University laboratories, survey firms and sensor makers need a small four-wheel off-road UGV chassis to carry their own instruments over paths, grass and yards. They buy it through robotics dealers, who demonstrate it, keep it charged and replace worn items with hand tools. One person lifts it into a car.

It works outdoors in dust and splashing water, on dry paving as well as loose ground, and must turn round in narrow passages. A puncture must not end a day's work. If power fails or someone hits the emergency stop, it must stay where it is, also on a slope. The instruments take power and send commands through one plug, which also lets them trigger the stop.

| Need | Target or limit |
|---|---|
| Volume | 300 a year |
| Length x width x height | at most 460 x 360 x 200 mm |
| Mass without payload | at most 14 kg |
| Payload | 18 kg, central and spread out, centre of gravity up to 100 mm above its platform |
| Clear flat platform | at least 280 x 130 mm |
| Ground clearance | at least 45 mm |
| Top speed | 1 m/s |
| Slope, laden, dry and firm | 20 degrees, driving and held without power |
| Turning round | in a passage 600 mm wide; laden on dry paving for 15 s in each minute |
| Running time | 3 h on level ground, instruments off |
| Supply | 24 V nominal; drives 220 W in total at rated load |
| Instrument plug | 24 V at 2 A, CAN, stop loop |
| Push on the middle of the nose | 800 N, from a narrow post |
| Dust and water | IP54 |

# The design

**1. What 32 kg asks of four wheels**

I size at the limits: 14 + 18 = 32 kg, or 314 N, so 78.5 N a wheel. A 20 degree slope pulls with 314 x sin 20 = 107 N.

**2. Turning in 600 mm: fixed wheels**

Steered front wheels at a mean of 35 degrees, on a 237 mm wheelbase, send the outer wheel round a circle of about 1.05 m. That fails. Fixed wheels, driven at different speeds on each side, turn the 412 x 320 mm machine within its diagonal of 522 mm.

The price is scrub. At a friction of 0.7 each wheel needs 0.7 x 78.5 x 237/258 x 0.0875 = 4.4 N m. I keep the wheelbase shorter than the 258 mm track, because their ratio sets this torque.

**3. Four drives, back to back**

Four drives of 3 N m on 175 mm tyres push with 137 N. On the slope that leaves 30 N in hand if all four wheels grip. Tyres of 200 mm, the height limit, would leave 13 N. Two such drives would give only 69 N. One 6 N m drive a side would need a chain past the battery and leads.

- **Motor:** a bought 24 V brushless unit with a 51:1 planetary head gives 0.082 x 51 x 0.72 = 3.0 N m at 109 rpm. A current limit of 4.5 A allows 5.8 N m, enough for the turn.
- **Slope:** with the centre of gravity at about 162 mm, 107 x 162/237 = 73 N moves to the lower pair. The upper pair still grips with 52 N, so with 2 % rolling resistance each lower wheel gives about 2.7 N m.
- **Brake:** it is spring-applied on the motor's tail and holds 0.08 x 51 = 4.1 N m a wheel. The slope needs 2.4.
- **Room:** each unit reaches 83 mm into a tub 170 mm wide, which leaves 4 mm between opposite brakes.

**4. Keeping wheel loads off the gearhead**

A wheel on the gearhead's 8 mm shaft is simplest. But if one wheel catches the whole weight 44 mm out, the shaft sees 314 x 41.6 / 50 = 261 MPa at its shoulder, before any impact.

So each wheel has its own shaft in two 6804 bearings, 13 mm apart at their centres, in an aluminium carrier. In a laden turn the outer bearing takes 78.5 x 31/13 + 55 x 87.5/13 = 557 N, against a static rating of about 2.3 kN. In bending, the C45 shaft sees about 50 MPa at its keyed 12 mm seat.

Four bearing supports would fight a rigid joint. An Oldham coupling inside the carrier takes 0.2 mm of offset: a steel dog, a bronze ring and a slot in the wheel shaft.

**5. A tyre without air or glue**

Air tyres puncture. A natural rubber tyre, 62 mm wide, goes over a closed-cell foam core, and two spun steel rim halves clamp its beads. Four nuts release a worn tyre. There is no suspension; the foam takes the shocks. The round crown puts only the middle of the tread on hard paving.

**6. A shallow tub that carries everything**

A cast or moulded tub needs a large tool for 300 a year. A bolted frame with panels has more joints to seal. I fold a 2 mm S235 pan and weld it between 3 mm side plates, which take the carriers.

- **Deck:** 2 mm steel across 158 mm between screw rows. The spread payload gives (177 x 158/8) / (334 x 2²/6) = 16 MPa.
- **Fixing points:** on a plain deck, users would drill holes for their instruments, and a drill that breaks through can hit the lithium pack or its leads and start a fire. So six M4 blind nuts are pressed in from below, in two rows of three on an 80 mm grid. Their closed ends keep water out and stop a long screw. They end 6.9 mm above the battery clamp and lie at least 7 mm to the side of the leads that run just under the deck. A payload on only four neighbouring nuts puts 44 N on each, 39 mm from the screw row: 44 x 39 / (80 x 2²/6) = 32 MPa. On the 20 degree slope the lower two take 177 x cos 20 / 4 + 177 x sin 20 x 100/160 = 79 N each, which gives 58 MPa.
- **Nose:** the upper lip takes 800 x 32/55 = 465 N of the push. As a beam between the side plates, with this force spread over the bumper's 48 mm, the lip alone would reach about 250 MPa, over the yield of S235. A welded 10 x 3 mm strip brings it to about 170 MPa and gives the deck screws 5 mm of thread.
- **Seals:** a foam gasket under the deck is squeezed from 1.5 to 1 mm. An O-ring lies under each motor plate, sealant under each carrier, and a washer under each rear-wall unit.

**7. Power that fails to a stop**

A 25.2 V, 7 Ah pack holds 176 Wh. The drives take 9.2 A rated and 18 A at peak. Instruments and brakes bring the peak to 20.4 A, over the pack's steady 20 A but within its 30 A for 10 s. The stop button has two contacts: one drops the motor relay, the other drops the brakes and disables the drivers, so a welded relay does not defeat it. The loop runs through the instrument plug, so a pulled plug also stops the machine.

Every motor is fixed to the tub, so no cable crosses a moving joint. Front leads pass the battery in a clip on each side plate. Each job has its own kind of keyed plug.

**Making**

- Pan, side plates, deck and clamp: laser-cut; all but the side plates are folded. Holes for clinched parts are drilled.
- Rails and nut strips: sawn bar, drilled and tapped.
- Carriers, shafts, hubs and couplings: turned, then milled, drilled or broached. Both bearing seats are bored in one cut.
- Rim halves: spun over a mandrel.
- Tyres, bumper, foam cores and lamp pods: moulded, because their shapes need it.
- Bought: gearmotors, bearings, battery, lamps, switch, stop button, connectors and fasteners.

**Assembly and service**

1. Press in studs, standoffs and the deck's blind nuts, weld the tub, tap the lips, coat.
2. Fit bumper, lamps and rear-wall units while the tub is empty.
3. Screw in rails and board.
4. Slide each gearmotor in from outside, leads first; add dog, ring and the filled carrier.
5. Clip the front leads, clamp the battery, and plug it in last.
6. Fit hubs and wheels, test, then close the deck.

The battery comes out after twelve deck screws, four clamp nuts and its two plugs.

**Check**

| Target | Verdict |
|---|---|
| 300 a year | processes chosen for it, but not costed; moulds and unit cost must be worked out |
| Size | met: 412 x 320 x 175 mm |
| Mass | about 12 kg, an estimate; to be weighed |
| Payload 18 kg | deck met at 16 MPa spread out, 32 MPa on four fixing points and 58 MPa there on the slope, as DC01 yields at 140 MPa or more; shocks to be tested |
| Platform | met: 313 x 153 mm between screw heads |
| Clearance | 50 mm at the free tyre radius; tyre sink to be tested |
| 1 m/s | 1.0 m/s at the free tyre radius; laden, 109 rpm gives less, so the motor's speed at light load must be worked out, then tested |
| 20 degrees | holding met: 4.1 N m a wheel against 2.4; driving takes about 2.7 N m of 3, a thin margin that hangs on rolling resistance, so to be tested |
| Turning round | met for room, 522 mm; 4.4 N m is above the 3 N m rating, so heating is to be tested |
| 3 h | allows 59 W on average; to be tested |
| 24 V, 220 W | met: 4 x 2.3 A x 24 V = 221 W |
| Instrument plug | 2 A and loop met: 2.5 A fuse, loop wired; CAN still needs its firmware. The voltage is the pack's own: buyers must confirm that it suits, or the board needs a 24 V regulator |
| 800 N | 170 to 200 MPa in the lip, by how far the bumper spreads the post's push; to be tested |
| IP54 | to be tested |

Weak spots that stay open:

- The lamps stand further forward than the bumper. A tall, flat obstacle wider than about 53 mm that fits between the tyres hits the pods or lamps first. Unless buyers agree to that, the bumper must stand over 15 mm proud, not 5.
- The tread is at most 0.8 mm deep, so grip in mud is doubtful. If it slips on grass or loose ground, the grooves must be deeper.
- The closed tub has no fan. At continuous rated load at least 84 W of heat must leave through its walls (221 W in, 137 W at the wheels). How hot the pack then gets must be worked out before release.
- An instrument whose holes don't match the 80 mm grid needs an adapter plate. The manual must forbid drilling the deck, but a user who drills it all the same can still hit the lithium pack or its leads and start a fire. A user can also hold an instrument with longer deck screws: one that reaches more than 11 mm below the deck's top comes out under its rail and can damage the front leads there. Pack and leads need a guard under the deck, and the rails' through holes must become blind; neither is in the model yet.

design.py (build123d, millimetres) builds the pieces and their assembly, and ends with product, the parts list, where each made piece names the folder of its shop programs. Its other words: bodies: what moves as one, the first standing still; joins: how the copies of a body hold; joints: a tree, each at 0 in the pose drawn; rolls: how it runs on the floor; cables: drawn only; order: each copy with the way it comes from, and how far; show: about six seconds of the product at work; along: threaded on before the wire is fixed; carries: the load of its use; yearly: how many are made in a year; spec: the ratings, loads, sizes and flows of such a product; drives: what moves each axis; tools: tool points with their payload. Part 1 of 2:

FILE: design.py
"""Four-wheel skid-steer UGV chassis. The nose points to -y and the left side to +x."""
import functools
import math

from build123d import *


# Running gear
TYRE_D, TYRE_W = 175, 62
WHEELBASE, TRACK = 237, 258
AXLE_Z, AXLE_Y = TYRE_D / 2, WHEELBASE / 2

# Tub: a folded pan welded between two side plates
TUB_W, TUB_L, TUB_TOP = 170, 334, 117
CLEARANCE = 50  # belly above the ground
NOSE_Z, RAMP_ANGLE = 62, 25  # each end wall runs down into a ramp
PAN_T, PAN_R, PAN_LIP, SIDE_T = 2, 2, 14, 3
PAN_W = TUB_W - 2 * SIDE_T
FLOOR = CLEARANCE + PAN_T
FLOOR_END = TUB_L / 2 - (NOSE_Z - CLEARANCE) / math.tan(math.radians(RAMP_ANGLE))
RAIL, RAIL_L = 8, 304  # square bars that take the deck's screws
RAIL_X, RAIL_Z = (PAN_W - RAIL) / 2, TUB_TOP - RAIL / 2
RAIL_PITCH = 96
RAIL_SCREWS = [RAIL_PITCH * k for k in (-1.5, -0.5, 0.5, 1.5)]
STRIP_L, STRIP_W, STRIP_T = PAN_W - 0.5, 10, 3  # flat bars that thicken the lips for the deck's screws
STRIP_Y = TUB_L / 2 - PAN_LIP + STRIP_W / 2

# Deck
DECK_W, DECK_TOP, DECK_T, DECK_R, SKIRT = 176, 120, 2, 2, 10
NOTCH_W, NOTCH_FLARE, NOTCH_H = 7, 3.5, 5.8
AXLE_NOTCH_W = 22  # over each motor plate
NOTCHES = [(y, NOTCH_W) for y in RAIL_SCREWS] + [(s * AXLE_Y, AXLE_NOTCH_W) for s in (-1, 1)]
DECK_SCREW_X, DECK_PITCH = 79, 79.5
DECK_SCREW_Y = 2 * DECK_PITCH
DECK_SCREWS = [(s * DECK_SCREW_X, k * DECK_PITCH) for s in (-1, 1) for k in range(-2, 3)] + [(0, s * DECK_SCREW_Y) for s in (-1, 1)]
GASKET_T, GASKET_W, GASKET_END, GASKET_BAND = 1.5, 168, 164, 10  # squeezed by a third
DECK_SPACER_BORE, DECK_SPACER_L, GASKET_HOLE = 3.1, DECK_TOP - TUB_TOP, 5  # spacers, clinched into the deck, bear the screws and the payload
FIXING_PITCH = 80  # blind nuts for instruments, beside the leads that run under the deck
FIXING_POINTS = [(s * FIXING_PITCH / 2, k * FIXING_PITCH) for s in (-1, 1) for k in (-1, 0, 1)]
FIXING_HOLE, FIXING_SHANK, FIXING_D, FIXING_L, FIXING_TAP = 5.4, 1.4, 7.9, 9.6, 5

# Threads and their clearance holes
M2, M2_5, M3, M4, M5 = 2, 2.5, 3, 4, 5
CLEAR = {M2: 2.4, M2_5: 2.9, M3: 3.4, M4: 4.5}
PITCH = {M2: 0.4, M2_5: 0.45, M3: 0.5, M4: 0.7, M5: 0.8}
STANDOFF_HOLE, STANDOFF_H, STANDOFF_TAP = 4.2, 8, 4
NUT_FLANGE_D, NUT_FLANGE_T = 9.5, 0.8

# Nose: two lamp pods and the ribbed bumper. Pod sizes are about the lamp's middle
POD_X, LAMP_Z = 55.5, 107.5
POD_W, POD_UP, POD_DOWN, POD_DEEP, POD_WALL = 63, 12.5, 19.5, 10, 2
POD_FACE_W, POD_FACE_H = 52.5, 15.5
POD_SCREW_X, POD_BOSS, INSERT_D, INSERT_L = 12.5, 8, 4, 4
LAMP_BOSS, LAMP_BOSS_H, LAMP_PILOT = 3.8, 4, 1.35
LEAD_HOLE, LEAD_DROP = 4.2, 3.5
GROMMET_HOLE, GROMMET_BORE, GROMMET_OD, GROMMET_LIP, GROMMET_SKIN, GROMMET_Z = 12, 8, 16, 2, 0.8, 103.5
DRAFT = 1
LAMP_L, LAMP_H, LAMP_BASE_T, LAMP_SCREW_X = 44, 11.5, 2.5, 20
BEZEL_L, BEZEL_H, BEZEL_T, BEZEL_EAR = 37, 10.5, 0.8, 3.6
LENS_L, LENS_H, LENS_T = 34.5, 8, 2
BUMPER_W, BUMPER_H, BUMPER_T, BUMPER_Z = 47.5, 51, 5, 94
GROOVES, GROOVE_PITCH, GROOVE_W, GROOVE_DEEP, GROOVE_RISE = 16, 2.7, 1.4, 1.2, 1
BACKING_W, BACKING_H, BACKING_T = 39, 42, 2  # steel plate in the rubber
BUMPER_STUDS = [(x, y) for x in (-13, 13) for y in (-11, 11)]

# Drive unit. Heights are along the axle, outward from the tub's side
GEARHEAD_D, GEARHEAD_L, MOTOR_L, BRAKE_D, BRAKE_L = 42, 46, 23, 28, 14
MOTOR_BOSS, MOTOR_BOSS_H, MOTOR_PCD, MOTOR_TAP = 25, 2, 35, 6
MOTOR_SHAFT, MOTOR_SHAFT_L, MOTOR_SHOULDER, MOTOR_SHOULDER_H = 8, 20, 12, 2.4
MOTOR_KEY, MOTOR_KEY_L, MOTOR_KEY_AT, MOTOR_KEYWAY_R = 3, 10, 11, 5.4  # DIN 6885
OUTLET_R = 17  # the leads leave the motor's back beside the brake, along the axle, so they go first through the tub's side
MOTOR_HOLE = GEARHEAD_D + 0.6
SEAL_BORE, SEAL_CORD, SEAL_GROOVE_W, SEAL_GROOVE_DEEP, SEAL_LAND_D = 44, 1.5, 2.5, 1.2, 52  # O-ring round that hole, squeezed by a fifth
FLANGE_D, FLANGE_FLATS, FLANGE_T, MOTOR_PLATE_T = 68, 43, 5, 5
FLANGE_PCD, FLANGE_ANGLE = 56, 30
FLANGE_HOLES = [(a * FLANGE_PCD / 2 * math.cos(math.radians(FLANGE_ANGLE)), b * FLANGE_PCD / 2 * math.sin(math.radians(FLANGE_ANGLE))) for a in (-1, 1) for b in (-1, 1)]
SINK_M2, SINK_M3 = 4.48, 6.72
CARRIER_D, CARRIER_END, CARRIER_EDGE = 40, 34.5, 2.5
SPIGOT_SEAT, SPIGOT_SEAT_DEEP, SPIGOT_H, SPIGOT_BORE, SHOULDER_BORE = 27, 1.8, 1.5, 24.5, 28.5
PILOT_PLAY, PILOT_LEAD_IN = 0.04, 0.3
# Oldham coupling: a dog on the gearhead's shaft, a bronze ring, and a slot in the wheel shaft's collar.
# The dog's sleeve stands free in the wheel shaft, so the shafts may lie 0.2 or half a degree off each other
COUPLING_D, COUPLING_BORE, COUPLING_END_PLAY = 23.5, 14.5, 0.3
DOG_D, DOG_FLANGE_T, DOG_L = 14, 2, 15
RING_T, TONGUE_W, TONGUE_H, SLOT_W, SLOT_DEEP, DOG_SLOT_DEEP = 2, 4.92, 1.8, 5, 1.8, 2.2
DOG_SLOT_ROOT, DOG_SLOT_R = 5.3, 1.25  # the dog's two slots stop short of its bore, so that its flange stays one ring
RING_AT = MOTOR_SHOULDER_H + DOG_FLANGE_T
BEARING_BORE, BEARING_OD, BEARING_W, INNER_RING_OD = 20, 32, 7, 23.8  # 6804-2RS; the outer rings slide into an H7 seat
JOURNAL_D = BEARING_BORE + 0.01  # k6, ground
BEARING_1, SPACER_L = 9.5, 6
BEARING_2 = BEARING_1 + BEARING_W + SPACER_L
BEARING_END = BEARING_2 + BEARING_W
CIRCLIP_T, CIRCLIP_GROOVE, CIRCLIP_SLOT = 1.2, 33.7, 1.3  # groove to DIN 472
SHAFT_START, JOURNAL_END, SHAFT_END = RING_AT + RING_T + COUPLING_END_PLAY, BEARING_END - 0.5, 40.5
HUB_BORE, SOCKET_END = 12, MOTOR_SHAFT_L + 1
KEY, KEY_L, KEY_AT, KEY_SEAT, KEY_WAY = 4, 10, 34.5, 2.5, 1.8  # DIN 6885
SLIP, LEAD_IN = 0.02, 0.5

# Hub and cap
RIM_T = 2
HUB_FACE = TRACK / 2 - RIM_T - TUB_W / 2
HUB_FLANGE_D, HUB_FLANGE_T = 53, 4
HUB_NOSE_D, HUB_BOSS_D, HUB_BOSS_START = 22.8, 30, 32.5  # the nose is the 6804's abutment; the boss runs in the carrier's mouth and keeps grit off the bearing
PILOT_D, PILOT_H, RECESS_D, RECESS_FLOOR = 33.7, 4, 16.5, 41
HUB_END = HUB_FACE + PILOT_H
WHEEL_PCD, WHEEL_BOLTS = 44, 4
CAP_T, CAP_PCD, CAP_SCREWS, CAP_TAP = 1.5, 21, 4, 5.5
END_WASHER_D, END_WASHER_T = 15, 2  # at 3 N m its screw clamps hub, inner rings and spacer against the collar

# Rim half: the middle of its sheet as (radius, distance from the wheel's middle plane)
RIM_BORE, RIM_SEAT, RIM_STEP, RIM_FLANGE, RIM_EDGE, RIM_BEND = 34, 58.5, 22.5, 29.5, 65.5, 2.5
RIM_LINE = [(RIM_BORE / 2, RIM_T / 2), (37.5, RIM_T / 2), (47.5, 8.5), (52, 14), (53, RIM_STEP), (RIM_SEAT, RIM_STEP), (RIM_SEAT, RIM_FLANGE), (RIM_EDGE, RIM_FLANGE)]
VENT_D, VENT_R = 4, 21.5  # one between each two bolts

# Tyre: a rubber carcass on two beads, stretched over a foam core. The split rim clamps it, so a worn one unbolts
CROWN_R, SHOULDER_R, SEAM = 45, 1.5, 1
TREAD_T, HOLLOW_W, HOLLOW_R = 4.5, 52, 6
BEAD_SQUEEZE = 2  # a land on each side of the core presses the bead against the rim's flange
TREAD_REPEATS, TREAD_CLOCK = 12, 9
# Grooves as (width, depth, [(distance from the crown, degrees round the tyre), ...])
TREAD = [
    (1.4, 0.8, [(29.5, 4), (20, 4), (10, 2.5), (0, -0.5), (-10, -5.5), (-19, -12.5), (-25, -19.5), (-29.5, -27)]),
    (1.3, 0.6, [(2, 11), (12, 13.7), (21, 18.5), (29, 25)]),
    (1.3, 0.6, [(-1, 0.7), (-10, 5.5), (-20, 10.7), (-29.5, 15.5)]),
]

# Battery
BATTERY_W, BATTERY_L, BATTERY_H, BATTERY_Y = 140, 80, 44, -39
PAD_T, PAD_SQUEEZE = 3, 1  # one pad below the pack and one above
BATTERY_Z = FLOOR + PAD_T - PAD_SQUEEZE
BATTERY_TOP = BATTERY_Z + BATTERY_H
CLAMP_Z = BATTERY_TOP + PAD_T - PAD_SQUEEZE
CLAMP_W, CLAMP_T, CLAMP_R, CLAMP_PLAY, CLAMP_FOOT, CLAMP_HOLE, CLAMP_HOLE_IN = 100, 1.5, 1.5, 1, 14, 5, 6
CLAMP_HALF = BATTERY_L / 2 + CLAMP_PLAY + CLAMP_T
CLAMP_STUDS = [(a * 35, b * (CLAMP_HALF + CLAMP_FOOT - CLAMP_HOLE_IN)) for a in (-1, 1) for b in (-1, 1)]
BLOCK_L, BLOCK_H, BLOCK_T = 60, 30, 13  # squeezed by 1 between the pack and each side plate, so that a hand lifts the pack out
CLIP_Z = 103  # a P-clip in the middle of each side plate holds that side's front leads under the rail, clear of the pack
CLIP_D, CLIP_W, CLIP_T, CLIP_BEND, CLIP_GAP, CLIP_HOLE, CLIP_HOLE_X, CLIP_END = 8, 10, 1.2, 1, 0.2, 4.4, 12, 17
CLIP_STUD = (0, CLIP_Z - CLIP_HOLE_X)

# Controller board
BOARD_W, BOARD_L, BOARD_T, BOARD_R, BOARD_Y, BOARD_HOLE = 144, 110, 1.6, 3, 73, 3.2
BOARD_Z = CLEARANCE + STANDOFF_H
BOARD_TOP = BOARD_Z + BOARD_T
BOARD_SCREWS = [(x, y) for x in (-67.5, 0, 67.5) for y in (-37, 18)]
CHANNEL_X = {"rear right": -17.5, "front right": -48.5, "rear left": 17.5, "front left": 48.5}
# Keyed Molex sockets as (length, width, height). Each job has its own, so no plug fits another's socket
SOCKET = {
    "battery": (9.4, 12.4, 14.8), "motor": (25, 7.4, 10), "lamp": (7, 7.4, 10), "stop": (10, 7.4, 10), "payload": (13, 7.4, 10),
    "switch": (10, 4.4, 10), "charge": (13, 4.4, 10), "thermistor": (7.6, 5.1, 11.8),
}
SOCKET_WALL, SOCKET_FLOOR, PLUG_PLAY, PLUG_H, LATCH_W, CATCH = 0.9, 2, 0.05, 7, 3, 0.6
PIN_PITCH, BATTERY_PIN_Y = 3, 2.85  # of a Micro-Fit and a Mega-Fit
BATTERY_HOLES = [(0, s * BATTERY_PIN_Y, 1.8) for s in (-1, 1)] + [(s * 6.17, 3.18, 3) for s in (-1, 1)]  # a Mega-Fit's pins and pegs
# Their places on the board, as (kind, x, y); the latches face the rear
MOTOR_ROW, FRONT_ROW = -17, -49
SOCKETS = {
    **{name: ("motor", x, MOTOR_ROW) for name, x in CHANNEL_X.items()},
    **{f"{side} lamp": ("lamp", s * 67, -24) for side, s in (("right", -1), ("left", 1))},
    **{kind: (kind, x, FRONT_ROW) for kind, x in (("payload", -62), ("stop", -48), ("switch", -35), ("charge", -21), ("thermistor", 66))},
    "battery": ("battery", 54, -35),
}

# Rear wall: places as (x, z). The ports lie so far from the stop that no plug is in a palm's way
STOP_AT, SWITCH_AT, PAYLOAD_AT, CHARGE_AT = (0, 91), (38, 94), (-66, 94), (66, 94)
PANEL_PLAY, PANEL_SEAL_T, PANEL_GAP = 0.2, 1, 0.8  # each unit's nut squeezes a rubber washer against the wall by a fifth
PANEL_GRIP = PAN_T + PANEL_GAP
STOP_D, STOP_COLLAR, STOP_COLLAR_H, STOP_HEAD, STOP_HEAD_H, STOP_RISE, STOP_TRAVEL = 16, 20, 5, 30, 14, 27, 4
STOP_NUT_H, STOP_BODY_L, STOP_BASE_T, STOP_DEEP, STOP_BLOCK_W, STOP_BLOCK_L, STOP_TAB_L, STOP_TAB_Y = 4, 9.5, 3, 19.5, 8.8, 17.8, 4, 6.7
ROCKER_D, ROCKER_BEZEL, ROCKER_LIP, ROCKER_DEPTH, ROCKER_BALL, ROCKER_TIP = 22, 26, 2.2, 17, 18, 10
ROCKER_NUT, ROCKER_NUT_T, ROCKER_THREAD_L, ROCKER_LEAD_X = 25, 3, 10, 3.5
GX16 = dict(ring=5, middle=1, circle=7.6, pin=1, thread=16, front=11.5, flange=19, flange_t=2.5, back=7.5, cup=4.5, inside=13.2, nut=18)
GX12 = dict(ring=2, middle=0, circle=5.4, pin=1, thread=12, front=9.5, flange=15, flange_t=2, back=6.5, cup=3.5, inside=9.6, nut=14)
GX_NUT_T, GX_CAP_WALL = 2, 1.5
GX_CAP_SEAT = PANEL_GRIP + GX_NUT_T  # a cap stops on the panel nut

# Leads: diameters, bend radius in diameters, and where they run under the deck
POWER_WIRE, THIN_WIRE, PHASE_CABLE, SENSOR_CABLE, LAMP_CABLE, THERMISTOR_CABLE, WIRE_BEND = 3, 1.4, 4, 3.4, 3, 2.2, 3.3
HIGH_RUN, RISER_Y, TIER = 112.5, 146, 1.5

UP, DOWN = (Align.CENTER, Align.CENTER, Align.MIN), (Align.CENTER, Align.CENTER, Align.MAX)
CORNERS = {"front left": (1, -1), "front right": (-1, -1), "rear left": (1, 1), "rear right": (-1, 1)}
BOLT_CLOCK = {"front left": 0, "front right": 38, "rear left": 45, "rear right": 0}


def ring(radius, count, start=0):
    """Evenly spaced points on a circle."""
    return [(radius * math.cos(a), radius * math.sin(a)) for a in (math.radians(start + 360 * k / count) for k in range(count))]


def turned(outline):
    """A solid of revolution about z, from its half section as (radius, z)."""
    with BuildPart() as part:
        with BuildSketch(Plane.XZ):
            Polygon(*outline, align=None)
        revolve(axis=Axis.Z)
    return part.part


def sleeve(bore, outside, length, edge=0.3):
    with BuildPart() as part:
        Cylinder(outside / 2, length, align=UP)
        Hole(bore / 2)
        chamfer(part.edges().filter_by(GeomType.CIRCLE), edge)
    return part.part


# ---------------------------------------------------------------- tub and deck

PAN_LINE = [(-TUB_L / 2, TUB_TOP), (-TUB_L / 2, NOSE_Z), (-FLOOR_END, CLEARANCE), (FLOOR_END, CLEARANCE), (TUB_L / 2, NOSE_Z), (TUB_L / 2, TUB_TOP)]
FRONT_HOLES = (
    [(s * POD_X, GROMMET_Z, GROMMET_HOLE + PANEL_PLAY) for s in (-1, 1)]
    + [(s * POD_X + k * POD_SCREW_X, LAMP_Z, CLEAR[M3]) for s in (-1, 1) for k in (-1, 1)]
    + [(x, BUMPER_Z + z, CLEAR[M4]) for x, z in BUMPER_STUDS]
)
REAR_HOLES = [(*STOP_AT, STOP_D + PANEL_PLAY), (*SWITCH_AT, ROCKER_D + PANEL_PLAY), (*PAYLOAD_AT, GX16["thread"] + PANEL_PLAY), (*CHARGE_AT, GX12["thread"] + PANEL_PLAY)]
FLOOR_HOLES = [(x, BATTERY_Y + y, M4) for x, y in CLAMP_STUDS] + [(x, BOARD_Y + y, STANDOFF_HOLE) for x, y in BOARD_SCREWS]
LIP_TAPS = [(x, y) for x, y in DECK_SCREWS if abs(y) == DECK_SCREW_Y]
STRIP_TAPS = [(x, y - STRIP_Y) for x, y in LIP_TAPS if y > 0]
RAIL_TAPS = [y for x, y in DECK_SCREWS if x > 0 and abs(y) < DECK_SCREW_Y]


def tub_outline():
    with BuildSketch() as outline:
        Polygon(*PAN_LINE, align=None)
        fillet(outline.vertices(), PAN_R + PAN_T)
    return outline.sketch


def make_pan():
    with BuildPart() as pan:
        with BuildSketch(Plane.YZ):
            add(outside := tub_outline())
            add(offset(outside, -PAN_T, mode=Mode.PRIVATE), mode=Mode.SUBTRACT)
            with Locations((0, TUB_TOP)):
                Rectangle(TUB_L - 2 * PAN_LIP, 4 * PAN_T, mode=Mode.SUBTRACT)
        extrude(amount=PAN_W / 2, both=True)
        for side, holes in ((1, FRONT_HOLES), (-1, REAR_HOLES)):
            with BuildSketch(Plane.XZ.offset(side * TUB_L / 2)):
                for x, z, d in holes:
                    with Locations((x, z)):
                        Circle(d / 2)
            extrude(amount=-side * PAN_T, mode=Mode.SUBTRACT)
        for x, y, d in FLOOR_HOLES:
            with Locations((x, y, FLOOR)):
                Hole(d / 2, PAN_T)
        with Locations(*[(x, y, TUB_TOP) for x, y in LIP_TAPS]):
            Hole(M2_5 / 2, PAN_T)
    return pan.part


def make_side_plate():
    with BuildPart() as plate:
        with BuildSketch():
            add(tub_outline())
            with Locations((-AXLE_Y, AXLE_Z), (AXLE_Y, AXLE_Z)):
                Circle(MOTOR_HOLE / 2, mode=Mode.SUBTRACT)
                with Locations(*FLANGE_HOLES):
                    Circle(M4 / 2, mode=Mode.SUBTRACT)
            with Locations(*[(y, RAIL_Z) for y in RAIL_SCREWS]):
                Circle(CLEAR[M2_5] / 2, mode=Mode.SUBTRACT)
            with Locations(CLIP_STUD):
                Circle(M4 / 2, mode=Mode.SUBTRACT)
        extrude(amount=SIDE_T)
    return plate.part


def make_nut_strip():
    with BuildPart() as strip:
        Box(STRIP_L, STRIP_W, STRIP_T, align=DOWN)
        with Locations(*STRIP_TAPS):
            Hole(M2_5 / 2)
    return strip.part


def make_rail():
    with BuildPart() as rail:
        Box(RAIL, RAIL_L, RAIL)
        with Locations(*[(DECK_SCREW_X - RAIL_X, y, RAIL / 2) for y in RAIL_TAPS]):
            Hole(M2_5 / 2)
        with Locations(*[Location((RAIL / 2, y, 0), (0, 90, 0)) for y in RAIL_SCREWS]):
            Hole(M2_5 / 2)
    return rail.part


def notch(width):
    """Its corners as (along the skirt, up from the skirt's edge)."""
    return [(-width / 2 - NOTCH_FLARE, 0), (width / 2 + NOTCH_FLARE, 0), (width / 2, NOTCH_H), (-width / 2, NOTCH_H)]


def make_deck():
    with BuildPart() as deck:
        with BuildSketch(Plane.XZ) as section:
            Rectangle(DECK_W, SKIRT, align=(Align.CENTER, Align.MAX))
            fillet(section.vertices().group_by(Axis.Y)[-1], DECK_R + DECK_T)
            with Locations((0, -DECK_T)):
                RectangleRounded(DECK_W - 2 * DECK_T, 2 * SKIRT, DECK_R, align=(Align.CENTER, Align.MAX), mode=Mode.SUBTRACT)
        extrude(amount=TUB_L / 2, both=True)
        with BuildSketch(Plane.YZ):  # the skirts clear the rails' screws and the motor plates
            for y, width in NOTCHES:
                with Locations((y, -SKIRT)):
                    Polygon(*notch(width), align=None)
        extrude(amount=DECK_W, both=True, mode=Mode.SUBTRACT)
        with Locations(*DECK_SCREWS):
            Hole(STANDOFF_HOLE / 2, DECK_T)
        with Locations(*FIXING_POINTS):
            Hole(FIXING_HOLE / 2, DECK_T)
    return deck.part


def make_deck_gasket():
    with BuildPart() as gasket:
        with BuildSketch():
            RectangleRounded(GASKET_W, 2 * GASKET_END, 2)
            RectangleRounded(GASKET_W - 2 * GASKET_BAND, 2 * (GASKET_END - GASKET_BAND), 2, mode=Mode.SUBTRACT)
            with Locations(*DECK_SCREWS):
                Circle(GASKET_HOLE / 2, mode=Mode.SUBTRACT)
        extrude(amount=GASKET_T)
    return gasket.part


# ---------------------------------------------------------------- nose

def pod_body(wall=0):
    """The pod's frustum, or the room inside it."""
    side, up, down = (POD_W - POD_FACE_W) / 2, POD_UP - POD_FACE_H / 2, POD_DOWN - POD_FACE_H / 2
    with BuildPart() as body:
        for z in (0, POD_DEEP - wall):
            x, top, bottom = (run * z / POD_DEEP + wall * math.hypot(1, run / POD_DEEP) for run in (side, up, down))
            with BuildSketch(Plane.XY.offset(z)):
                with Locations((0, POD_UP - top)):
                    Rectangle(POD_W - 2 * x, POD_UP + POD_DOWN - top - bottom, align=(Align.CENTER, Align.MAX))
        loft(ruled=True)
        if wall:
            fillet(body.edges().filter_by(lambda edge: edge.center().Z > 0), wall / 2)
    return body.part


def make_lamp_pod():
    lean = math.tan(math.radians(DRAFT))
    with BuildPart() as pod:
        add(pod_body())
        add(pod_body(POD_WALL), mode=Mode.SUBTRACT)
        with Locations((-POD_SCREW_X, 0), (POD_SCREW_X, 0)):
            Cone(POD_BOSS / 2, POD_BOSS / 2 + lean * (POD_DEEP - POD_WALL), POD_DEEP - POD_WALL, align=UP)
            Cone(M3 / 2 + lean * INSERT_L, M3 / 2 - lean * (POD_DEEP - POD_WALL - INSERT_L), POD_DEEP - POD_WALL, align=UP, mode=Mode.SUBTRACT)
            Cylinder(INSERT_D / 2, INSERT_L, align=UP, mode=Mode.SUBTRACT)
        with Locations(*[(s * LAMP_SCREW_X, 0, POD_DEEP - POD_WALL) for s in (-1, 1)]):
            Cone(LAMP_BOSS / 2, LAMP_BOSS / 2 + lean * LAMP_BOSS_H, LAMP_BOSS_H, align=DOWN)
            Hole(LAMP_PILOT / 2)
        roots = pod.edges().filter_by(GeomType.CIRCLE).filter_by_position(Axis.Z, POD_DEEP - POD_WALL - 0.01, POD_DEEP - POD_WALL + 0.01)
        fillet(roots.filter_by(lambda edge: edge.radius > LAMP_BOSS / 2), POD_WALL / 4)
        with Locations((0, -LEAD_DROP, POD_DEEP)):
            Hole(LEAD_HOLE / 2, POD_WALL)
    return pod.part


def make_lamp_base():
    with BuildPart() as base:
        with BuildSketch():
            RectangleRounded(LAMP_L, LAMP_H, 2)
            with Locations((-LAMP_SCREW_X, 0), (LAMP_SCREW_X, 0)):
                Circle(1, mode=Mode.SUBTRACT)
        extrude(amount=LAMP_BASE_T)
    return base.part


def make_lamp_bezel():
    with BuildPart() as bezel:
        with BuildSketch(Plane.XY.offset(LAMP_BASE_T)):
            SlotOverall(BEZEL_L, BEZEL_H)
            SlotCenterToCenter(2 * LAMP_SCREW_X, BEZEL_EAR)
            SlotOverall(LENS_L, LENS_H, mode=Mode.SUBTRACT)
            with Locations((-LAMP_SCREW_X, 0), (LAMP_SCREW_X, 0)):
                Circle(1, mode=Mode.SUBTRACT)
        extrude(amount=BEZEL_T)
    return bezel.part


def make_lamp_lens():
    with BuildPart() as lens:
        with BuildSketch(Plane.XY.offset(LAMP_BASE_T)):
            SlotOverall(LENS_L, LENS_H)
        extrude(amount=LENS_T)
        fillet(lens.edges().group_by(Axis.Z)[-1], LENS_T - BEZEL_T)
    return lens.part


def make_grommet():
    with BuildPart() as grommet:
        with Locations((0, 0, GROMMET_LIP / 2), (0, 0, -PAN_T - GROMMET_LIP / 2)):
            Cylinder(GROMMET_OD / 2, GROMMET_LIP)
        fillet(grommet.edges().filter_by(GeomType.CIRCLE), 0.4 * GROMMET_LIP)
        Cylinder(GROMMET_HOLE / 2, PAN_T, align=DOWN)
        with Locations((0, 0, GROMMET_LIP - GROMMET_SKIN)):
            Cylinder(GROMMET_BORE / 2, PAN_T + 2 * GROMMET_LIP, align=DOWN, mode=Mode.SUBTRACT)
        Hole(LAMP_CABLE / 2)  # the skin is pierced 2.5, and stretched over the lamp's cable
    return grommet.part


def make_bumper_backing():
    with BuildPart() as plate:
        with BuildSketch():
            RectangleRounded(BACKING_W, BACKING_H, 2)
            with Locations(*BUMPER_STUDS):
                Circle(M4 / 2, mode=Mode.SUBTRACT)
        extrude(amount=BACKING_T)
    return plate.part


def make_bumper():
    with BuildPart() as bumper:
        with BuildSketch():
            Rectangle(BUMPER_W, BUMPER_H)
        extrude(amount=BUMPER_T, taper=DRAFT)
        with BuildSketch(Plane.YZ):
            with Locations((GROOVE_RISE, BUMPER_T)):
                with GridLocations(GROOVE_PITCH, 0, GROOVES, 1):
                    Polygon((-GROOVE_W / 2, 0), (-GROOVE_W / 3, -GROOVE_DEEP), (GROOVE_W / 3, -GROOVE_DEEP), (GROOVE_W / 2, 0), align=None)
        extrude(amount=BUMPER_W, both=True, mode=Mode.SUBTRACT)
        with BuildSketch():
            RectangleRounded(BACKING_W, BACKING_H, 2)
        extrude(amount=BACKING_T, mode=Mode.SUBTRACT)
    return bumper.part


# ---------------------------------------------------------------- drive unit

def make_gearhead():
    with BuildPart() as head:
        Cylinder(GEARHEAD_D / 2, GEARHEAD_L, align=DOWN)
        chamfer(head.edges().filter_by(GeomType.CIRCLE), 0.4)
        with BuildSketch(Plane.XY.offset(-9), Plane.XY.offset(3 - GEARHEAD_L)):  # joints of cover, ring gear and motor flange
            Circle(GEARHEAD_D / 2)
            Circle(GEARHEAD_D / 2 - 0.4, mode=Mode.SUBTRACT)
        extrude(amount=0.5, mode=Mode.SUBTRACT)
        Cylinder((MOTOR_BOSS - PILOT_PLAY) / 2, MOTOR_BOSS_H, align=UP)
        chamfer(head.edges().group_by(Axis.Z)[-1], PILOT_LEAD_IN)
        with Locations(*ring(MOTOR_PCD / 2, 4, 45)):
            Hole(M3 / 2, MOTOR_TAP)
        Hole(MOTOR_SHOULDER / 2 + 0.05, 8)
    return head.part


def make_motor():
    """Its can also holds the Hall sensors, the encoder and a thermistor."""
    with BuildPart() as motor:
        with Locations((0, 0, -GEARHEAD_L)):
            Cylinder(GEARHEAD_D / 2 - 0.1, MOTOR_L, align=DOWN)
        fillet(motor.edges().group_by(Axis.Z)[0], 1.5)
    return motor.part


def make_brake():
    """Springs apply it, and its coil releases it."""
    with BuildPart() as brake:
        with Locations((0, 0, -GEARHEAD_L - MOTOR_L)):
            Cylinder(BRAKE_D / 2, BRAKE_L, align=DOWN)
        chamfer(brake.edges().group_by(Axis.Z)[0], LEAD_IN)
    return brake.part


def make_motor_shaft():
    with BuildPart() as shaft:
        Cylinder((MOTOR_SHAFT - SLIP) / 2, MOTOR_SHAFT_L, align=UP)
        chamfer(shaft.edges().group_by(Axis.Z)[-1], LEAD_IN)
        with Locations((0, 0, MOTOR_SHOULDER_H)):
            Cylinder(MOTOR_SHOULDER / 2, MOTOR_SHOULDER_H + 7.9, align=DOWN)
        with BuildSketch(Plane.YZ):
            with Locations((0, MOTOR_KEY_AT)):
                SlotOverall(MOTOR_KEY_L, MOTOR_KEY - SLIP, rotation=90)
        extrude(amount=MOTOR_KEYWAY_R - 0.2)
    return shaft.part


DOG_OUTSIDE = [(COUPLING_D / 2, 0), (COUPLING_D / 2, DOG_FLANGE_T), (DOG_D / 2, DOG_FLANGE_T), (DOG_D / 2, DOG_L - LEAD_IN), (DOG_D / 2 - LEAD_IN, DOG_L)]


def make_coupling_dog():
    with BuildPart() as dog:
        add(turned(DOG_OUTSIDE + [(MOTOR_SHAFT / 2, DOG_L), (MOTOR_SHAFT / 2, LEAD_IN), (MOTOR_SHAFT / 2 + LEAD_IN, 0)]))
        Box(MOTOR_KEYWAY_R, MOTOR_KEY, DOG_L, align=(Align.MIN, Align.CENTER, Align.MIN), mode=Mode.SUBTRACT)  # keyway, right through
        with BuildSketch():  # slots for the ring's tongue
            with PolarLocations(DOG_SLOT_ROOT, 2, 90):
                RectangleRounded(COUPLING_D, SLOT_W, DOG_SLOT_R, align=(Align.MIN, Align.CENTER))
        extrude(amount=DOG_SLOT_DEEP, mode=Mode.SUBTRACT)
    return dog.part


def make_coupling_ring():
    """One tongue on each face, at right angles to each other; it is greased."""
    with BuildPart() as slider:
        with Locations((0, 0, -TONGUE_H)):
            Cylinder(COUPLING_D / 2, RING_T + 2 * TONGUE_H, align=UP)
        Hole(COUPLING_BORE / 2)
        for face, way, turn in ((0, -1, 90), (RING_T, 1, 0)):
            with BuildSketch(Plane.XY.offset(face)):
                Circle(COUPLING_D)
                Rectangle(3 * COUPLING_D, TONGUE_W, rotation=turn, mode=Mode.SUBTRACT)
            extrude(amount=way * TONGUE_H, mode=Mode.SUBTRACT)
    return slider.part


def flange_outline():
    with BuildSketch() as outline:
        Circle(FLANGE_D / 2)
        Rectangle(2 * FLANGE_D, FLANGE_FLATS, mode=Mode.INTERSECT)
    return outline.sketch


def motor_plate_outline():
    with BuildSketch() as outline:
        add(flange_outline())
        Circle(SEAL_LAND_D / 2)
    return outline.sketch


def make_motor_plate():
    with BuildPart() as plate:
        extrude(motor_plate_outline(), MOTOR_PLATE_T)
        with BuildSketch():
            Circle(SEAL_BORE / 2 + SEAL_GROOVE_W)
            Circle(SEAL_BORE / 2, mode=Mode.SUBTRACT)
        extrude(amount=SEAL_GROOVE_DEEP, mode=Mode.SUBTRACT)
        with Locations((0, 0, MOTOR_PLATE_T)):
            Hole(MOTOR_BOSS / 2)  # pilots the gearhead
            CounterSinkHole(SPIGOT_SEAT / 2, SPIGOT_SEAT / 2 + PILOT_LEAD_IN, SPIGOT_SEAT_DEEP, counter_sink_angle=90)  # pilots the carrier
            with Locations(*ring(MOTOR_PCD / 2, 4, 45)):
                CounterSinkHole(CLEAR[M3] / 2, SINK_M3 / 2, counter_sink_angle=90)
            with Locations(*FLANGE_HOLES):
                Hole(CLEAR[M4] / 2)
    return plate.part


def make_motor_seal():
    with BuildPart() as seal:
        Torus((SEAL_BORE + SEAL_CORD) / 2, SEAL_CORD / 2)
    return seal.part


SPIGOT_D, SPIGOT_END, FLANGE_TOP = SPIGOT_SEAT - PILOT_PLAY, MOTOR_PLATE_T - SPIGOT_H, MOTOR_PLATE_T + FLANGE_T
CARRIER_OUTSIDE = [
    (SPIGOT_D / 2 - PILOT_LEAD_IN, SPIGOT_END), (SPIGOT_D / 2, SPIGOT_END + PILOT_LEAD_IN), (SPIGOT_D / 2, MOTOR_PLATE_T), (FLANGE_D / 2, MOTOR_PLATE_T),
    (FLANGE_D / 2, FLANGE_TOP), (CARRIER_D / 2 + 1, FLANGE_TOP), (CARRIER_D / 2, FLANGE_TOP + 1), (CARRIER_D / 2, CARRIER_END),
]
CARRIER_INSIDE = [
    (BEARING_OD / 2 + LEAD_IN, CARRIER_END), (BEARING_OD / 2, CARRIER_END - LEAD_IN), (BEARING_OD / 2, BEARING_1),
    (SHOULDER_BORE / 2, BEARING_1), (SPIGOT_BORE / 2, BEARING_1 - 2), (SPIGOT_BORE / 2, SPIGOT_END),
]


def make_carrier():
    with BuildPart() as carrier:
        add(turned(CARRIER_OUTSIDE + CARRIER_INSIDE))
        fillet(carrier.edges().group_by(Axis.Z)[-1].sort_by(SortBy.RADIUS)[-1], CARRIER_EDGE)
        with Locations((0, 0, BEARING_END)):
            Cylinder(CIRCLIP_GROOVE / 2, CIRCLIP_SLOT, align=UP, mode=Mode.SUBTRACT)
        Box(2 * FLANGE_D, FLANGE_FLATS, 4 * CARRIER_END, mode=Mode.INTERSECT)
        with Locations(*FLANGE_HOLES):
            Hole(CLEAR[M4] / 2)
    return carrier.part


SHAFT_OUTSIDE = [
    (COUPLING_D / 2 - LEAD_IN, SHAFT_START), (COUPLING_D / 2, SHAFT_START + LEAD_IN), (COUPLING_D / 2, BEARING_1), (JOURNAL_D / 2, BEARING_1),
    (JOURNAL_D / 2, JOURNAL_END - LEAD_IN), (JOURNAL_D / 2 - LEAD_IN, JOURNAL_END), ((HUB_BORE - SLIP) / 2, JOURNAL_END),
    ((HUB_BORE - SLIP) / 2, SHAFT_END - LEAD_IN), (HUB_BORE / 2 - LEAD_IN, SHAFT_END),
]
SHAFT_TAP_DEEP = 12


def make_wheel_shaft():
    core = (M5 - PITCH[M5]) / 2
    inside = [
        (M5 / 2, SHAFT_END), (M5 / 2, SHAFT_END - SHAFT_TAP_DEEP), (core, SHAFT_END - SHAFT_TAP_DEEP), (core, SOCKET_END),
        (COUPLING_BORE / 2, SOCKET_END), (COUPLING_BORE / 2, SHAFT_START + LEAD_IN), (COUPLING_BORE / 2 + LEAD_IN, SHAFT_START),
    ]
    with BuildPart() as shaft:
        add(turned(SHAFT_OUTSIDE + inside))
        with Locations((0, 0, SHAFT_START)):  # slot for the coupling's ring
            Box(2 * COUPLING_D, SLOT_W, SLOT_DEEP, align=UP, mode=Mode.SUBTRACT)
        with BuildSketch(Plane.YZ.offset(HUB_BORE / 2 - KEY_SEAT)):
            with Locations((0, KEY_AT)):
                SlotOverall(KEY_L, KEY, rotation=90)
        extrude(amount=KEY, mode=Mode.SUBTRACT)
    return shaft.part


INNER_SPACER, OUTER_SPACER = (BEARING_BORE + 0.1, COUPLING_D), (SHOULDER_BORE, BEARING_OD - 0.1)


def make_inner_spacer():
    return sleeve(*INNER_SPACER, SPACER_L)


def make_outer_spacer():
    return sleeve(*OUTER_SPACER, SPACER_L)


def make_bearing_inner_ring():
    with BuildPart() as inner:
        Cylinder(INNER_RING_OD / 2, BEARING_W, align=UP)
        Hole(BEARING_BORE / 2)
    return inner.part


def make_bearing_outer_ring():
    with BuildPart() as outer:
        Cylinder(BEARING_OD / 2, BEARING_W, align=UP)
        Hole(INNER_RING_OD / 2 + 0.05)
        with Locations((0, 0, 0), (0, 0, BEARING_W)):  # the seals lie below the rings' faces
            Cylinder(SHOULDER_BORE / 2, 0.6, mode=Mode.SUBTRACT)
    return outer.part


def make_circlip():
    """An inverted ring: its lugs point outward into the groove, so its round inside stays clear of the bearing's inner ring."""
    outer, band, taper, lug, gap, eye = CIRCLIP_GROOVE / 2, 3.3, 0.7, 3.4, 6.6, 1.7
    reach, across = outer - band / 2, (gap + lug) / 2
    with BuildPart() as clip:
        with BuildSketch() as flat:
            Rectangle(gap + 2 * lug, 2 * outer, align=(Align.CENTER, Align.MAX))
            Circle(outer, mode=Mode.INTERSECT)
            with Locations((0, taper)):
                Circle(outer - taper)
            Circle(outer - band, mode=Mode.SUBTRACT)
            Rectangle(gap, 2 * outer, align=(Align.CENTER, Align.MAX), mode=Mode.SUBTRACT)
            fillet(flat.vertices().filter_by_position(Axis.Y, -outer, -outer / 2), 0.4)
            with Locations(*[(side * across, -math.sqrt(reach**2 - across**2)) for side in (-1, 1)]):
                Circle(eye / 2, mode=Mode.SUBTRACT)
        extrude(amount=CIRCLIP_T)
    return clip.part


def make_key():
    with BuildPart() as key:
        with BuildSketch():
            SlotOverall(KEY_L, KEY)
        extrude(amount=KEY)
        chamfer(key.edges().group_by(Axis.Z)[0] + key.edges().group_by(Axis.Z)[-1], 0.2)
    return key.part


# ---------------------------------------------------------------- wheel

HUB_BACK = HUB_FACE - HUB_FLANGE_T
HUB_INBOARD = [
    (HUB_NOSE_D / 2 - 0.3, BEARING_END), (HUB_NOSE_D / 2, BEARING_END + 0.3), (HUB_NOSE_D / 2, HUB_BOSS_START), (HUB_BOSS_D / 2 - 1, HUB_BOSS_START),
    (HUB_BOSS_D / 2, HUB_BOSS_START + 1), (HUB_BOSS_D / 2, HUB_BACK), (HUB_FLANGE_D / 2 - LEAD_IN, HUB_BACK), (HUB_FLANGE_D / 2, HUB_BACK + LEAD_IN),
]
HUB_OUTBOARD = [(HUB_FLANGE_D / 2, HUB_FACE - LEAD_IN), (HUB_FLANGE_D / 2 - LEAD_IN, HUB_FACE), (PILOT_D / 2, HUB_FACE), (PILOT_D / 2, HUB_END - LEAD_IN), (PILOT_D / 2 - LEAD_IN, HUB_END)]
HUB_INSIDE = [(RECESS_D / 2, HUB_END), (RECESS_D / 2, RECESS_FLOOR), (HUB_BORE / 2, RECESS_FLOOR), (HUB_BORE / 2, BEARING_END + LEAD_IN), (HUB_BORE / 2 + LEAD_IN, BEARING_END)]
WHEEL_HOLES, VENTS, CAP_HOLES = ring(WHEEL_PCD / 2, WHEEL_BOLTS), ring(VENT_R, WHEEL_BOLTS, 180 / WHEEL_BOLTS), ring(CAP_PCD / 2, CAP_SCREWS)
CAP_DRILL = CAP_TAP + 1


def make_hub():
    with BuildPart() as hub:
        add(turned(HUB_INBOARD + HUB_OUTBOARD + HUB_INSIDE))
        Box(HUB_BORE / 2 + KEY_WAY, KEY, HUB_END, align=(Align.MIN, Align.CENTER, Align.MIN), mode=Mode.SUBTRACT)
        with Locations(*WHEEL_HOLES):
            Hole(M4 / 2, HUB_END)
        with Locations(*[(x, y, HUB_END) for x, y in CAP_HOLES]):
            Hole(M2 / 2, CAP_TAP)
            Hole((M2 - PITCH[M2]) / 2, CAP_DRILL)
    return hub.part


def make_hub_cap():
    with BuildPart() as cap:
        with BuildSketch():
            Circle(PILOT_D / 2 - 0.15)
        extrude(amount=CAP_T)
        with Locations(*[(x, y, CAP_T) for x, y in CAP_HOLES]):
            CounterSinkHole(CLEAR[M2] / 2, SINK_M2 / 2, counter_sink_angle=90)
    return cap.part


def rim_section():
    with BuildSketch() as section:
        with BuildLine():
            FilletPolyline(*RIM_LINE, radius=RIM_BEND)
        trace(line_width=RIM_T)
    return section.sketch


def make_rim_half():
    with BuildPart() as rim:
        with BuildSketch(Plane.XZ):
            add(rim_section())
        revolve(axis=Axis.Z)
        with Locations(*WHEEL_HOLES):
            Hole(CLEAR[M4] / 2, RIM_T)
        with Locations(*VENTS):
            Hole(VENT_D / 2, RIM_T)
    return rim.part


CROWN_CENTRE = TYRE_D / 2 - CROWN_R
BEAD_R, BEAD_FACE = RIM_SEAT + RIM_T / 2, RIM_FLANGE - RIM_T / 2


def crown(across, radius=CROWN_R):
    """The tyre's radius at a distance from its middle plane."""
    return CROWN_CENTRE + math.sqrt(radius**2 - across**2)


def tread_groove(width, depth, course):
    """A vee that follows the crown."""
    path = Spline(*[(across, angle) for across, angle in course], mode=Mode.PRIVATE)

    def on_crown(t):
        across, angle, _ = path @ min(max(t, 0), 1)
        return Vector(crown(across), 0, across).rotate(Axis.Z, angle)

    sections, count = [], 3 * len(course)
    for t in (k / count for k in range(count + 1)):
        here = on_crown(t)
        out = (here - Vector(here.X, here.Y, 0).normalized() * CROWN_CENTRE).normalized()
        aside = (on_crown(t + 0.01) - on_crown(t - 0.01)).cross(out).normalized()
        sections.append(Wire.make_polygon([here - out * depth, here + out * depth + aside * width, here + out * depth - aside * width]))
    return Solid.make_loft(sections)


def tyre_section():
    """The tyre's outside, solid down to the beads."""
    half, ledge = TYRE_W / 2, RIM_EDGE + SEAM
    with BuildSketch() as section:
        with BuildLine():
            shoulder = [(crown(half), half), (ledge, half), (ledge, BEAD_FACE), (BEAD_R, BEAD_FACE)]
            Polyline(*shoulder, *[(r, -z) for r, z in reversed(shoulder)])
            ThreePointArc((crown(half), -half), (TYRE_D / 2, 0), shoulder[0])
        make_face()
        fillet(section.vertices().group_by(Axis.X)[-1], SHOULDER_R)
        fillet(section.vertices().group_by(Axis.X)[0], RIM_BEND - RIM_T / 2)
    return section.sketch


def tyre_hollow():
    half, radius = HOLLOW_W / 2, CROWN_R - TREAD_T
    with BuildSketch() as hollow:
        with BuildLine():
            Polyline((crown(half, radius), half), (0, half), (0, -half), (crown(half, radius), -half))
            ThreePointArc((crown(half, radius), -half), (crown(0, radius), 0), (crown(half, radius), half))
        make_face()
        fillet(hollow.vertices().group_by(Axis.X)[-1], HOLLOW_R)
    return hollow.sketch


@functools.cache
def make_tyre_right():
    grooves = [tread_groove(*groove) for groove in TREAD]
    with BuildPart() as tyre:
        with BuildSketch(Plane.XZ):
            add(tyre_section())
            add(tyre_hollow(), mode=Mode.SUBTRACT)
        revolve(axis=Axis.Z)
        for groove in grooves:
            with PolarLocations(0, TREAD_REPEATS, TREAD_CLOCK):
                add(groove, mode=Mode.SUBTRACT)
    return tyre.part


def make_tyre_left():
    with BuildPart() as tyre:
        add(mirror(make_tyre_right(), Plane.XZ, mode=Mode.PRIVATE))
    return tyre.part


def make_tyre_core():
    (r0, z0), (r1, z1) = RIM_LINE[3:5]
    lean, step = (r1 - r0) / (z1 - z0), RIM_STEP - RIM_T / 2
    waist = r0 - lean * z0 + RIM_T / 2 * math.hypot(1, lean)
    seat = [(BEAD_R, TYRE_W / 2), (BEAD_R, step), (waist + lean * step, step), (waist, 0)]  # on the cones of both rim halves
    with BuildPart() as core:
        with BuildSketch(Plane.XZ):
            add(tyre_hollow())
            land = HOLLOW_W / 2 + BEAD_SQUEEZE
            Polygon((0, -land), (RIM_EDGE - BEAD_SQUEEZE, -land), (RIM_EDGE, -HOLLOW_W / 2), (RIM_EDGE, HOLLOW_W / 2), (RIM_EDGE - BEAD_SQUEEZE, land), (0, land), align=None)
            Polygon((0, TYRE_W / 2), (0, -TYRE_W / 2), *[(r, -z) for r, z in seat[:-1]], *reversed(seat), align=None, mode=Mode.SUBTRACT)
        revolve(axis=Axis.Z)
    return core.part


# ---------------------------------------------------------------- battery and board

def make_battery():
    with BuildPart() as pack:
        Box(BATTERY_W, BATTERY_L, BATTERY_H, align=UP)
        fillet(pack.edges(), 3)
    return pack.part


def make_battery_pad():
    with BuildPart() as pad:
        with BuildSketch():
            RectangleRounded(CLAMP_W, BATTERY_L - 4, 3)
        extrude(amount=PAD_T)
    return pad.part


def make_battery_block():
    with BuildPart() as block:
        with BuildSketch():
            RectangleRounded(BLOCK_L, BLOCK_H, 3)
        extrude(amount=BLOCK_T)
    return block.part


def make_battery_clamp():
    low, high, leg = CLAMP_T / 2, CLAMP_Z - FLOOR + CLAMP_T / 2, CLAMP_HALF - CLAMP_T / 2
    half = [(CLAMP_HALF + CLAMP_FOOT, low), (leg, low), (leg, high)]
    with BuildPart() as clamp:
        with BuildSketch(Plane.YZ):
            with BuildLine():
                FilletPolyline(*half, *[(-y, z) for y, z in reversed(half)], radius=CLAMP_R + CLAMP_T / 2)
            trace(line_width=CLAMP_T)
        extrude(amount=CLAMP_W / 2, both=True)
        with Locations(*CLAMP_STUDS):
            Hole(CLAMP_HOLE / 2, CLAMP_T)
    return clamp.part


def make_cable_clip():
    loop, knee = (CLIP_D + CLIP_T) / 2, CLIP_BEND + CLIP_T / 2
    centre, leg = loop + CLIP_T / 2, 1.5 * CLIP_T + CLIP_GAP
    fall = math.degrees(math.asin((centre - leg - knee) / (loop + knee)))
    knee_x = (loop + knee) * math.cos(math.radians(fall))
    with BuildPart() as clip:
        with BuildLine(Plane.XZ) as path:
            Line((CLIP_END, CLIP_T / 2), (0, CLIP_T / 2))
            CenterArc((0, centre), loop, -90, -270 - fall)
            CenterArc((knee_x, leg + knee), knee, 180 - fall, 90 + fall)
            Line((knee_x, leg), (CLIP_END, leg))
        with BuildSketch(Plane(origin=(CLIP_END, 0, CLIP_T / 2), x_dir=(0, 1, 0), z_dir=(-1, 0, 0))):
            Rectangle(CLIP_W, CLIP_T)
        sweep(path=path.line)
        with Locations((CLIP_HOLE_X, 0)):
            Hole(CLIP_HOLE / 2)
        fillet(clip.edges().filter_by(Axis.Z).group_by(Axis.X)[-1], 0.4 * CLIP_W)
    return clip.part


def make_board():
    with BuildPart() as board:
        with BuildSketch():
            RectangleRounded(BOARD_W, BOARD_L, BOARD_R)
            with Locations(*BOARD_SCREWS):
                Circle(BOARD_HOLE / 2, mode=Mode.SUBTRACT)
            with Locations(SOCKETS["battery"][1:]):
                for x, y, d in BATTERY_HOLES:
                    with Locations((x, y)):
                        Circle(d / 2, mode=Mode.SUBTRACT)
        extrude(amount=BOARD_T)
    return board.part


def socket_mouth(kind, play=0):
    """The keyed opening: one corner is cut off."""
    length, width, _ = SOCKET[kind]
    with BuildSketch() as mouth:
        Rectangle(length - 2 * (SOCKET_WALL + play), width - 2 * (SOCKET_WALL + play))
        chamfer(mouth.vertices().group_by(Axis.Y)[-1].sort_by(Axis.X)[0], 1)
    return mouth.sketch


def socket(kind):
    length, width, height = SOCKET[kind]
    with BuildPart() as body:
        Box(length, width, height, align=UP)
        with BuildSketch(Plane.XY.offset(SOCKET_FLOOR)):
            add(socket_mouth(kind))
        extrude(amount=height, mode=Mode.SUBTRACT)
        with BuildSketch(Plane.YZ):  # catch for the plug's latch
            Polygon((-width / 2, height - 1), (-width / 2 - CATCH - 0.1, height - 3), (-width / 2, height - 3), align=None)
        extrude(amount=LATCH_W / 2, both=True)
    return body.part


def plug(kind):
    length, width, height = SOCKET[kind]
    wall, arm = -width / 2, -width / 2 - CATCH - 0.2
    with BuildPart() as body:
        with Locations((0, 0, height)):
            Box(length - 1, width, PLUG_H, align=UP)
        with BuildSketch(Plane.XY.offset(height)):
            add(socket_mouth(kind, PLUG_PLAY))
        extrude(amount=SOCKET_FLOOR + 0.2 - height)
        with BuildSketch(Plane.YZ):  # latch
            with Locations((0, height)):
                Polygon((wall, 6), (arm - 0.8, 6), (arm - 0.8, -5), (arm, -5), (wall - 0.1, -3.1), (arm, -3.1), (arm, 4.5), (wall, 4.5), align=None)
        extrude(amount=LATCH_W / 2, both=True)
    return body.part


def make_battery_socket():
    return socket("battery")


def make_battery_plug():
    return plug("battery")


def make_motor_socket():
    return socket("motor")


def make_motor_plug():
    return plug("motor")


def make_lamp_socket():
    return socket("lamp")


def make_lamp_plug():
    return plug("lamp")


def make_stop_socket():
    return socket("stop")


def make_stop_plug():
    return plug("stop")


def make_payload_socket():
    return socket("payload")

def make_payload_plug():
    return plug("payload")


def make_switch_socket():
    return socket("switch")


def make_switch_plug():
    return plug("switch")


def make_charge_socket():
    return socket("charge")


def make_charge_plug():
    return plug("charge")


def make_thermistor_socket():
    return socket("thermistor")


def make_thermistor_plug():
    return plug("thermistor")


# ---------------------------------------------------------------- rear wall

def make_stop_body():
    with BuildPart() as body:
        Cylinder(STOP_COLLAR / 2, STOP_COLLAR_H, align=UP)
        fillet(body.edges().group_by(Axis.Z)[-1], 1.2)
        Cylinder(STOP_D / 2, STOP_BODY_L, align=DOWN)
        with Locations((0, 0, STOP_COLLAR_H)):
            Hole(0.41 * STOP_D + 0.15, STOP_TRAVEL + 0.8)
    return body.part


def make_stop_head():
    with BuildPart() as head:
        with Locations((0, 0, STOP_RISE)):
            Cylinder(STOP_HEAD / 2, STOP_HEAD_H, align=DOWN)
        fillet(head.edges().group_by(Axis.Z)[-1], STOP_HEAD_H / 2)
        fillet(head.edges().group_by(Axis.Z)[0], 1.5)
        with Locations((0, 0, STOP_COLLAR_H - 0.8)):
            Cylinder(0.41 * STOP_D, STOP_RISE - STOP_COLLAR_H - 2, align=UP)
    return head.part


def make_stop_nut():
    with BuildPart() as nut:
        with BuildSketch(Plane.XY.offset(-PANEL_GRIP)):
            Circle(STOP_COLLAR / 2)
            with PolarLocations(STOP_COLLAR / 2, 12):
                Circle(1, mode=Mode.SUBTRACT)
            Circle(STOP_D / 2, mode=Mode.SUBTRACT)
        extrude(amount=-STOP_NUT_H)
    return nut.part


def make_stop_contacts():
    with BuildPart() as contacts:
        with BuildSketch(Plane.XY.offset(-STOP_BODY_L)):
            RectangleRounded(STOP_COLLAR, STOP_COLLAR, 2)
        extrude(amount=-STOP_BASE_T)
        with Locations((0, 0, -STOP_DEEP)):
            with GridLocations(STOP_BLOCK_W, 0, 2, 1):
                Box(STOP_BLOCK_W - 0.3, STOP_BLOCK_L, STOP_DEEP - STOP_BODY_L - STOP_BASE_T, align=UP)
            with GridLocations(STOP_BLOCK_W, 2 * STOP_TAB_Y, 2, 2):
                Box(2.8, 0.5, STOP_TAB_L, align=DOWN)
    return contacts.part


def make_stop_seal():
    return washer(STOP_D, STOP_COLLAR, PANEL_SEAL_T)


def make_switch_body():
    """A diaphragm under the rocker seals it, and its two leads are potted in its back."""
    with BuildPart() as body:
        Cylinder(ROCKER_BEZEL / 2, ROCKER_LIP, align=UP)
        fillet(body.edges().group_by(Axis.Z)[-1], ROCKER_LIP / 2)
        Cylinder(ROCKER_D / 2, ROCKER_THREAD_L, align=DOWN)
        Cylinder(ROCKER_D / 2 - 1, ROCKER_DEPTH, align=DOWN)
        Sphere(ROCKER_BALL / 2 + 0.2, mode=Mode.SUBTRACT)
    return body.part


def make_switch_rocker():
    r = ROCKER_BALL / 2
    with BuildPart() as rocker:
        with Locations(Rot(ROCKER_TIP, 0, 0)):
            Sphere(r)
            with Locations((0, 0, -r / 2)):
                Box(2 * r, 2 * r, r, align=DOWN, mode=Mode.SUBTRACT)
            for side, align in ((1, Align.MIN), (-1, Align.MAX)):
                with Locations(Location((0, 0, ROCKER_LIP - 0.2), (side * ROCKER_TIP, 0, 0))):
                    Box(3 * r, 3 * r, 2 * r, align=(Align.CENTER, align, Align.MIN), mode=Mode.SUBTRACT)
    return rocker.part


def make_switch_nut():
    with BuildPart() as nut:
        with BuildSketch(Plane.XY.offset(-PANEL_GRIP)):
            RegularPolygon(ROCKER_NUT / 2, 6, major_radius=False)
            Circle(ROCKER_D / 2, mode=Mode.SUBTRACT)
        extrude(amount=-ROCKER_NUT_T)
    return nut.part


def make_switch_seal():
    return washer(ROCKER_D, ROCKER_BEZEL, PANEL_SEAL_T)


def gx_circle(gx):
    return ring(gx["circle"] / 2, gx["ring"], 90 + 180 / gx["ring"]) + [(0, 0)] * gx["middle"]


def gx_shell(gx):
    with BuildPart() as shell:
        Cylinder(gx["thread"] / 2, gx["back"], align=DOWN)
        Cylinder(gx["flange"] / 2, gx["flange_t"], align=DOWN)
        Cylinder(gx["thread"] / 2, gx["front"], align=UP)
        chamfer(shell.edges().group_by(Axis.Z)[-1], 0.4)
        Hole(gx["inside"] / 2)
        with Locations((0, gx["inside"] / 2, 0)):  # slot for the plug's key
            Box(2.2, 1.2, gx["front"], align=UP, mode=Mode.SUBTRACT)
    return shell.part


def gx_insert(gx):
    with BuildPart() as insert:
        with Locations((0, 0, -gx["back"])):
            Cylinder(gx["inside"] / 2 - 0.03, gx["back"] + 1, align=UP)
        with Locations(*gx_circle(gx)):
            Hole(gx["pin"] / 2 + 0.03)
    return insert.part


def gx_pins(gx):
    with BuildPart() as pins:
        with Locations(*[(x, y, -gx["back"] - gx["cup"]) for x, y in gx_circle(gx)]):
            Cylinder(gx["pin"] / 2, gx["back"] + gx["cup"] + gx["front"] - 2, align=UP)
            Cylinder(0.32 * gx["pin"], gx["cup"] - 0.5, align=UP, mode=Mode.SUBTRACT)  # solder cups
        chamfer(pins.faces().group_by(Axis.Z)[-1].edges(), 0.2 * gx["pin"])
    return pins.part


def gx_nut(gx):
    with BuildPart() as nut:
        with BuildSketch(Plane.XY.offset(PAN_T)):
            RegularPolygon(gx["nut"] / 2, 6, major_radius=False)
            Circle(gx["thread"] / 2 + 0.04, mode=Mode.SUBTRACT)
        extrude(amount=GX_NUT_T)
    return nut.part


def gx_cap(gx):
    with BuildPart() as cap:
        with Locations((0, 0, GX_CAP_SEAT)):
            Cylinder(gx["thread"] / 2 + GX_CAP_WALL, gx["front"] - GX_CAP_SEAT + GX_CAP_WALL, align=UP)
            chamfer(cap.edges().filter_by(GeomType.CIRCLE), LEAD_IN)
            Cylinder(gx["thread"] / 2, gx["front"] - GX_CAP_SEAT, align=UP, mode=Mode.SUBTRACT)
    return cap.part


def make_payload_port_shell():
    return gx_shell(GX16)


def make_payload_port_insert():
    return gx_insert(GX16)


def make_payload_port_pins():
    return gx_pins(GX16)


def make_payload_port_nut():
    return gx_nut(GX16)


def make_payload_port_seal():
    return washer(GX16["thread"], GX16["flange"], PANEL_SEAL_T)


def make_payload_port_cap():
    return gx_cap(GX16)


def make_charge_port_shell():
    return gx_shell(GX12)


def make_charge_port_insert():
    return gx_insert(GX12)


def make_charge_port_pins():
    return gx_pins(GX12)


def make_charge_port_nut():
    return gx_nut(GX12)


def make_charge_port_seal():
    return washer(GX12["thread"], GX12["flange"], PANEL_SEAL_T)


def make_charge_port_cap():
    return gx_cap(GX12)


# ---------------------------------------------------------------- fasteners

def screw(d, length, head, key, deep):
    """A screw with a hexagon socket; head is its half section, from the bearing face to the top."""
    top = head[-1][1]
    with BuildPart() as part:
        add(turned([(0, -length), (0.38 * d, -length), (d / 2, 0.12 * d - length), (d / 2, head[0][1]), *[p for p in head if p[0] > d / 2 or p[1] == top], (0, top)]))
        with BuildSketch(Plane.XY.offset(top)):
            RegularPolygon(key / 2, 6, major_radius=False)
        extrude(amount=-deep, mode=Mode.SUBTRACT)
    return part.part


def cap_screw(d, length, head_d, key):
    return screw(d, length, [(head_d / 2, 0), (head_d / 2, 0.9 * d), (head_d / 2 - 0.08 * d, d)], key, 0.55 * d)


def pan_screw(d, length, head_d, head_h, point):
    """A pan-head screw with a cross recess."""
    with BuildPart() as part:
        add(turned([(0, -length), (d / 2 - point / 2, -length), (d / 2, point - length), (d / 2, 0), (head_d / 2, 0), (head_d / 2, head_h), (0, head_h)]))
        fillet(part.edges().group_by(Axis.Z)[-1], 0.5 * head_h)
        with BuildSketch(Plane.XY.offset(head_h)):
            Rectangle(0.55 * head_d, 0.12 * head_d)
            Rectangle(0.12 * head_d, 0.55 * head_d)
        extrude(amount=-0.55 * head_h, mode=Mode.SUBTRACT)
    return part.part


def hexagon(flats, height):
    corner = flats / math.sqrt(3)
    with BuildPart() as part:
        with BuildSketch():
            RegularPolygon(flats / 2, 6, major_radius=False)
        extrude(amount=height)
        add(turned([(0, 0), (flats / 2, 0), (corner + 0.1, 0.4), (corner + 0.1, height - 0.4), (flats / 2, height), (0, height)]), mode=Mode.INTERSECT)
    return part.part


def make_deck_screw():
    return cap_screw(M2_5, 8, 4.5, 2)


def make_board_screw():
    return cap_screw(M3, 5, 5.5, 2.5)


def make_pod_screw():
    return cap_screw(M3, 6, 5.5, 2.5)


def make_motor_screw():
    return screw(M3, 10, [(M3 / 2, (M3 - SINK_M3) / 2), (SINK_M3 / 2, 0)], 2, 1.3)
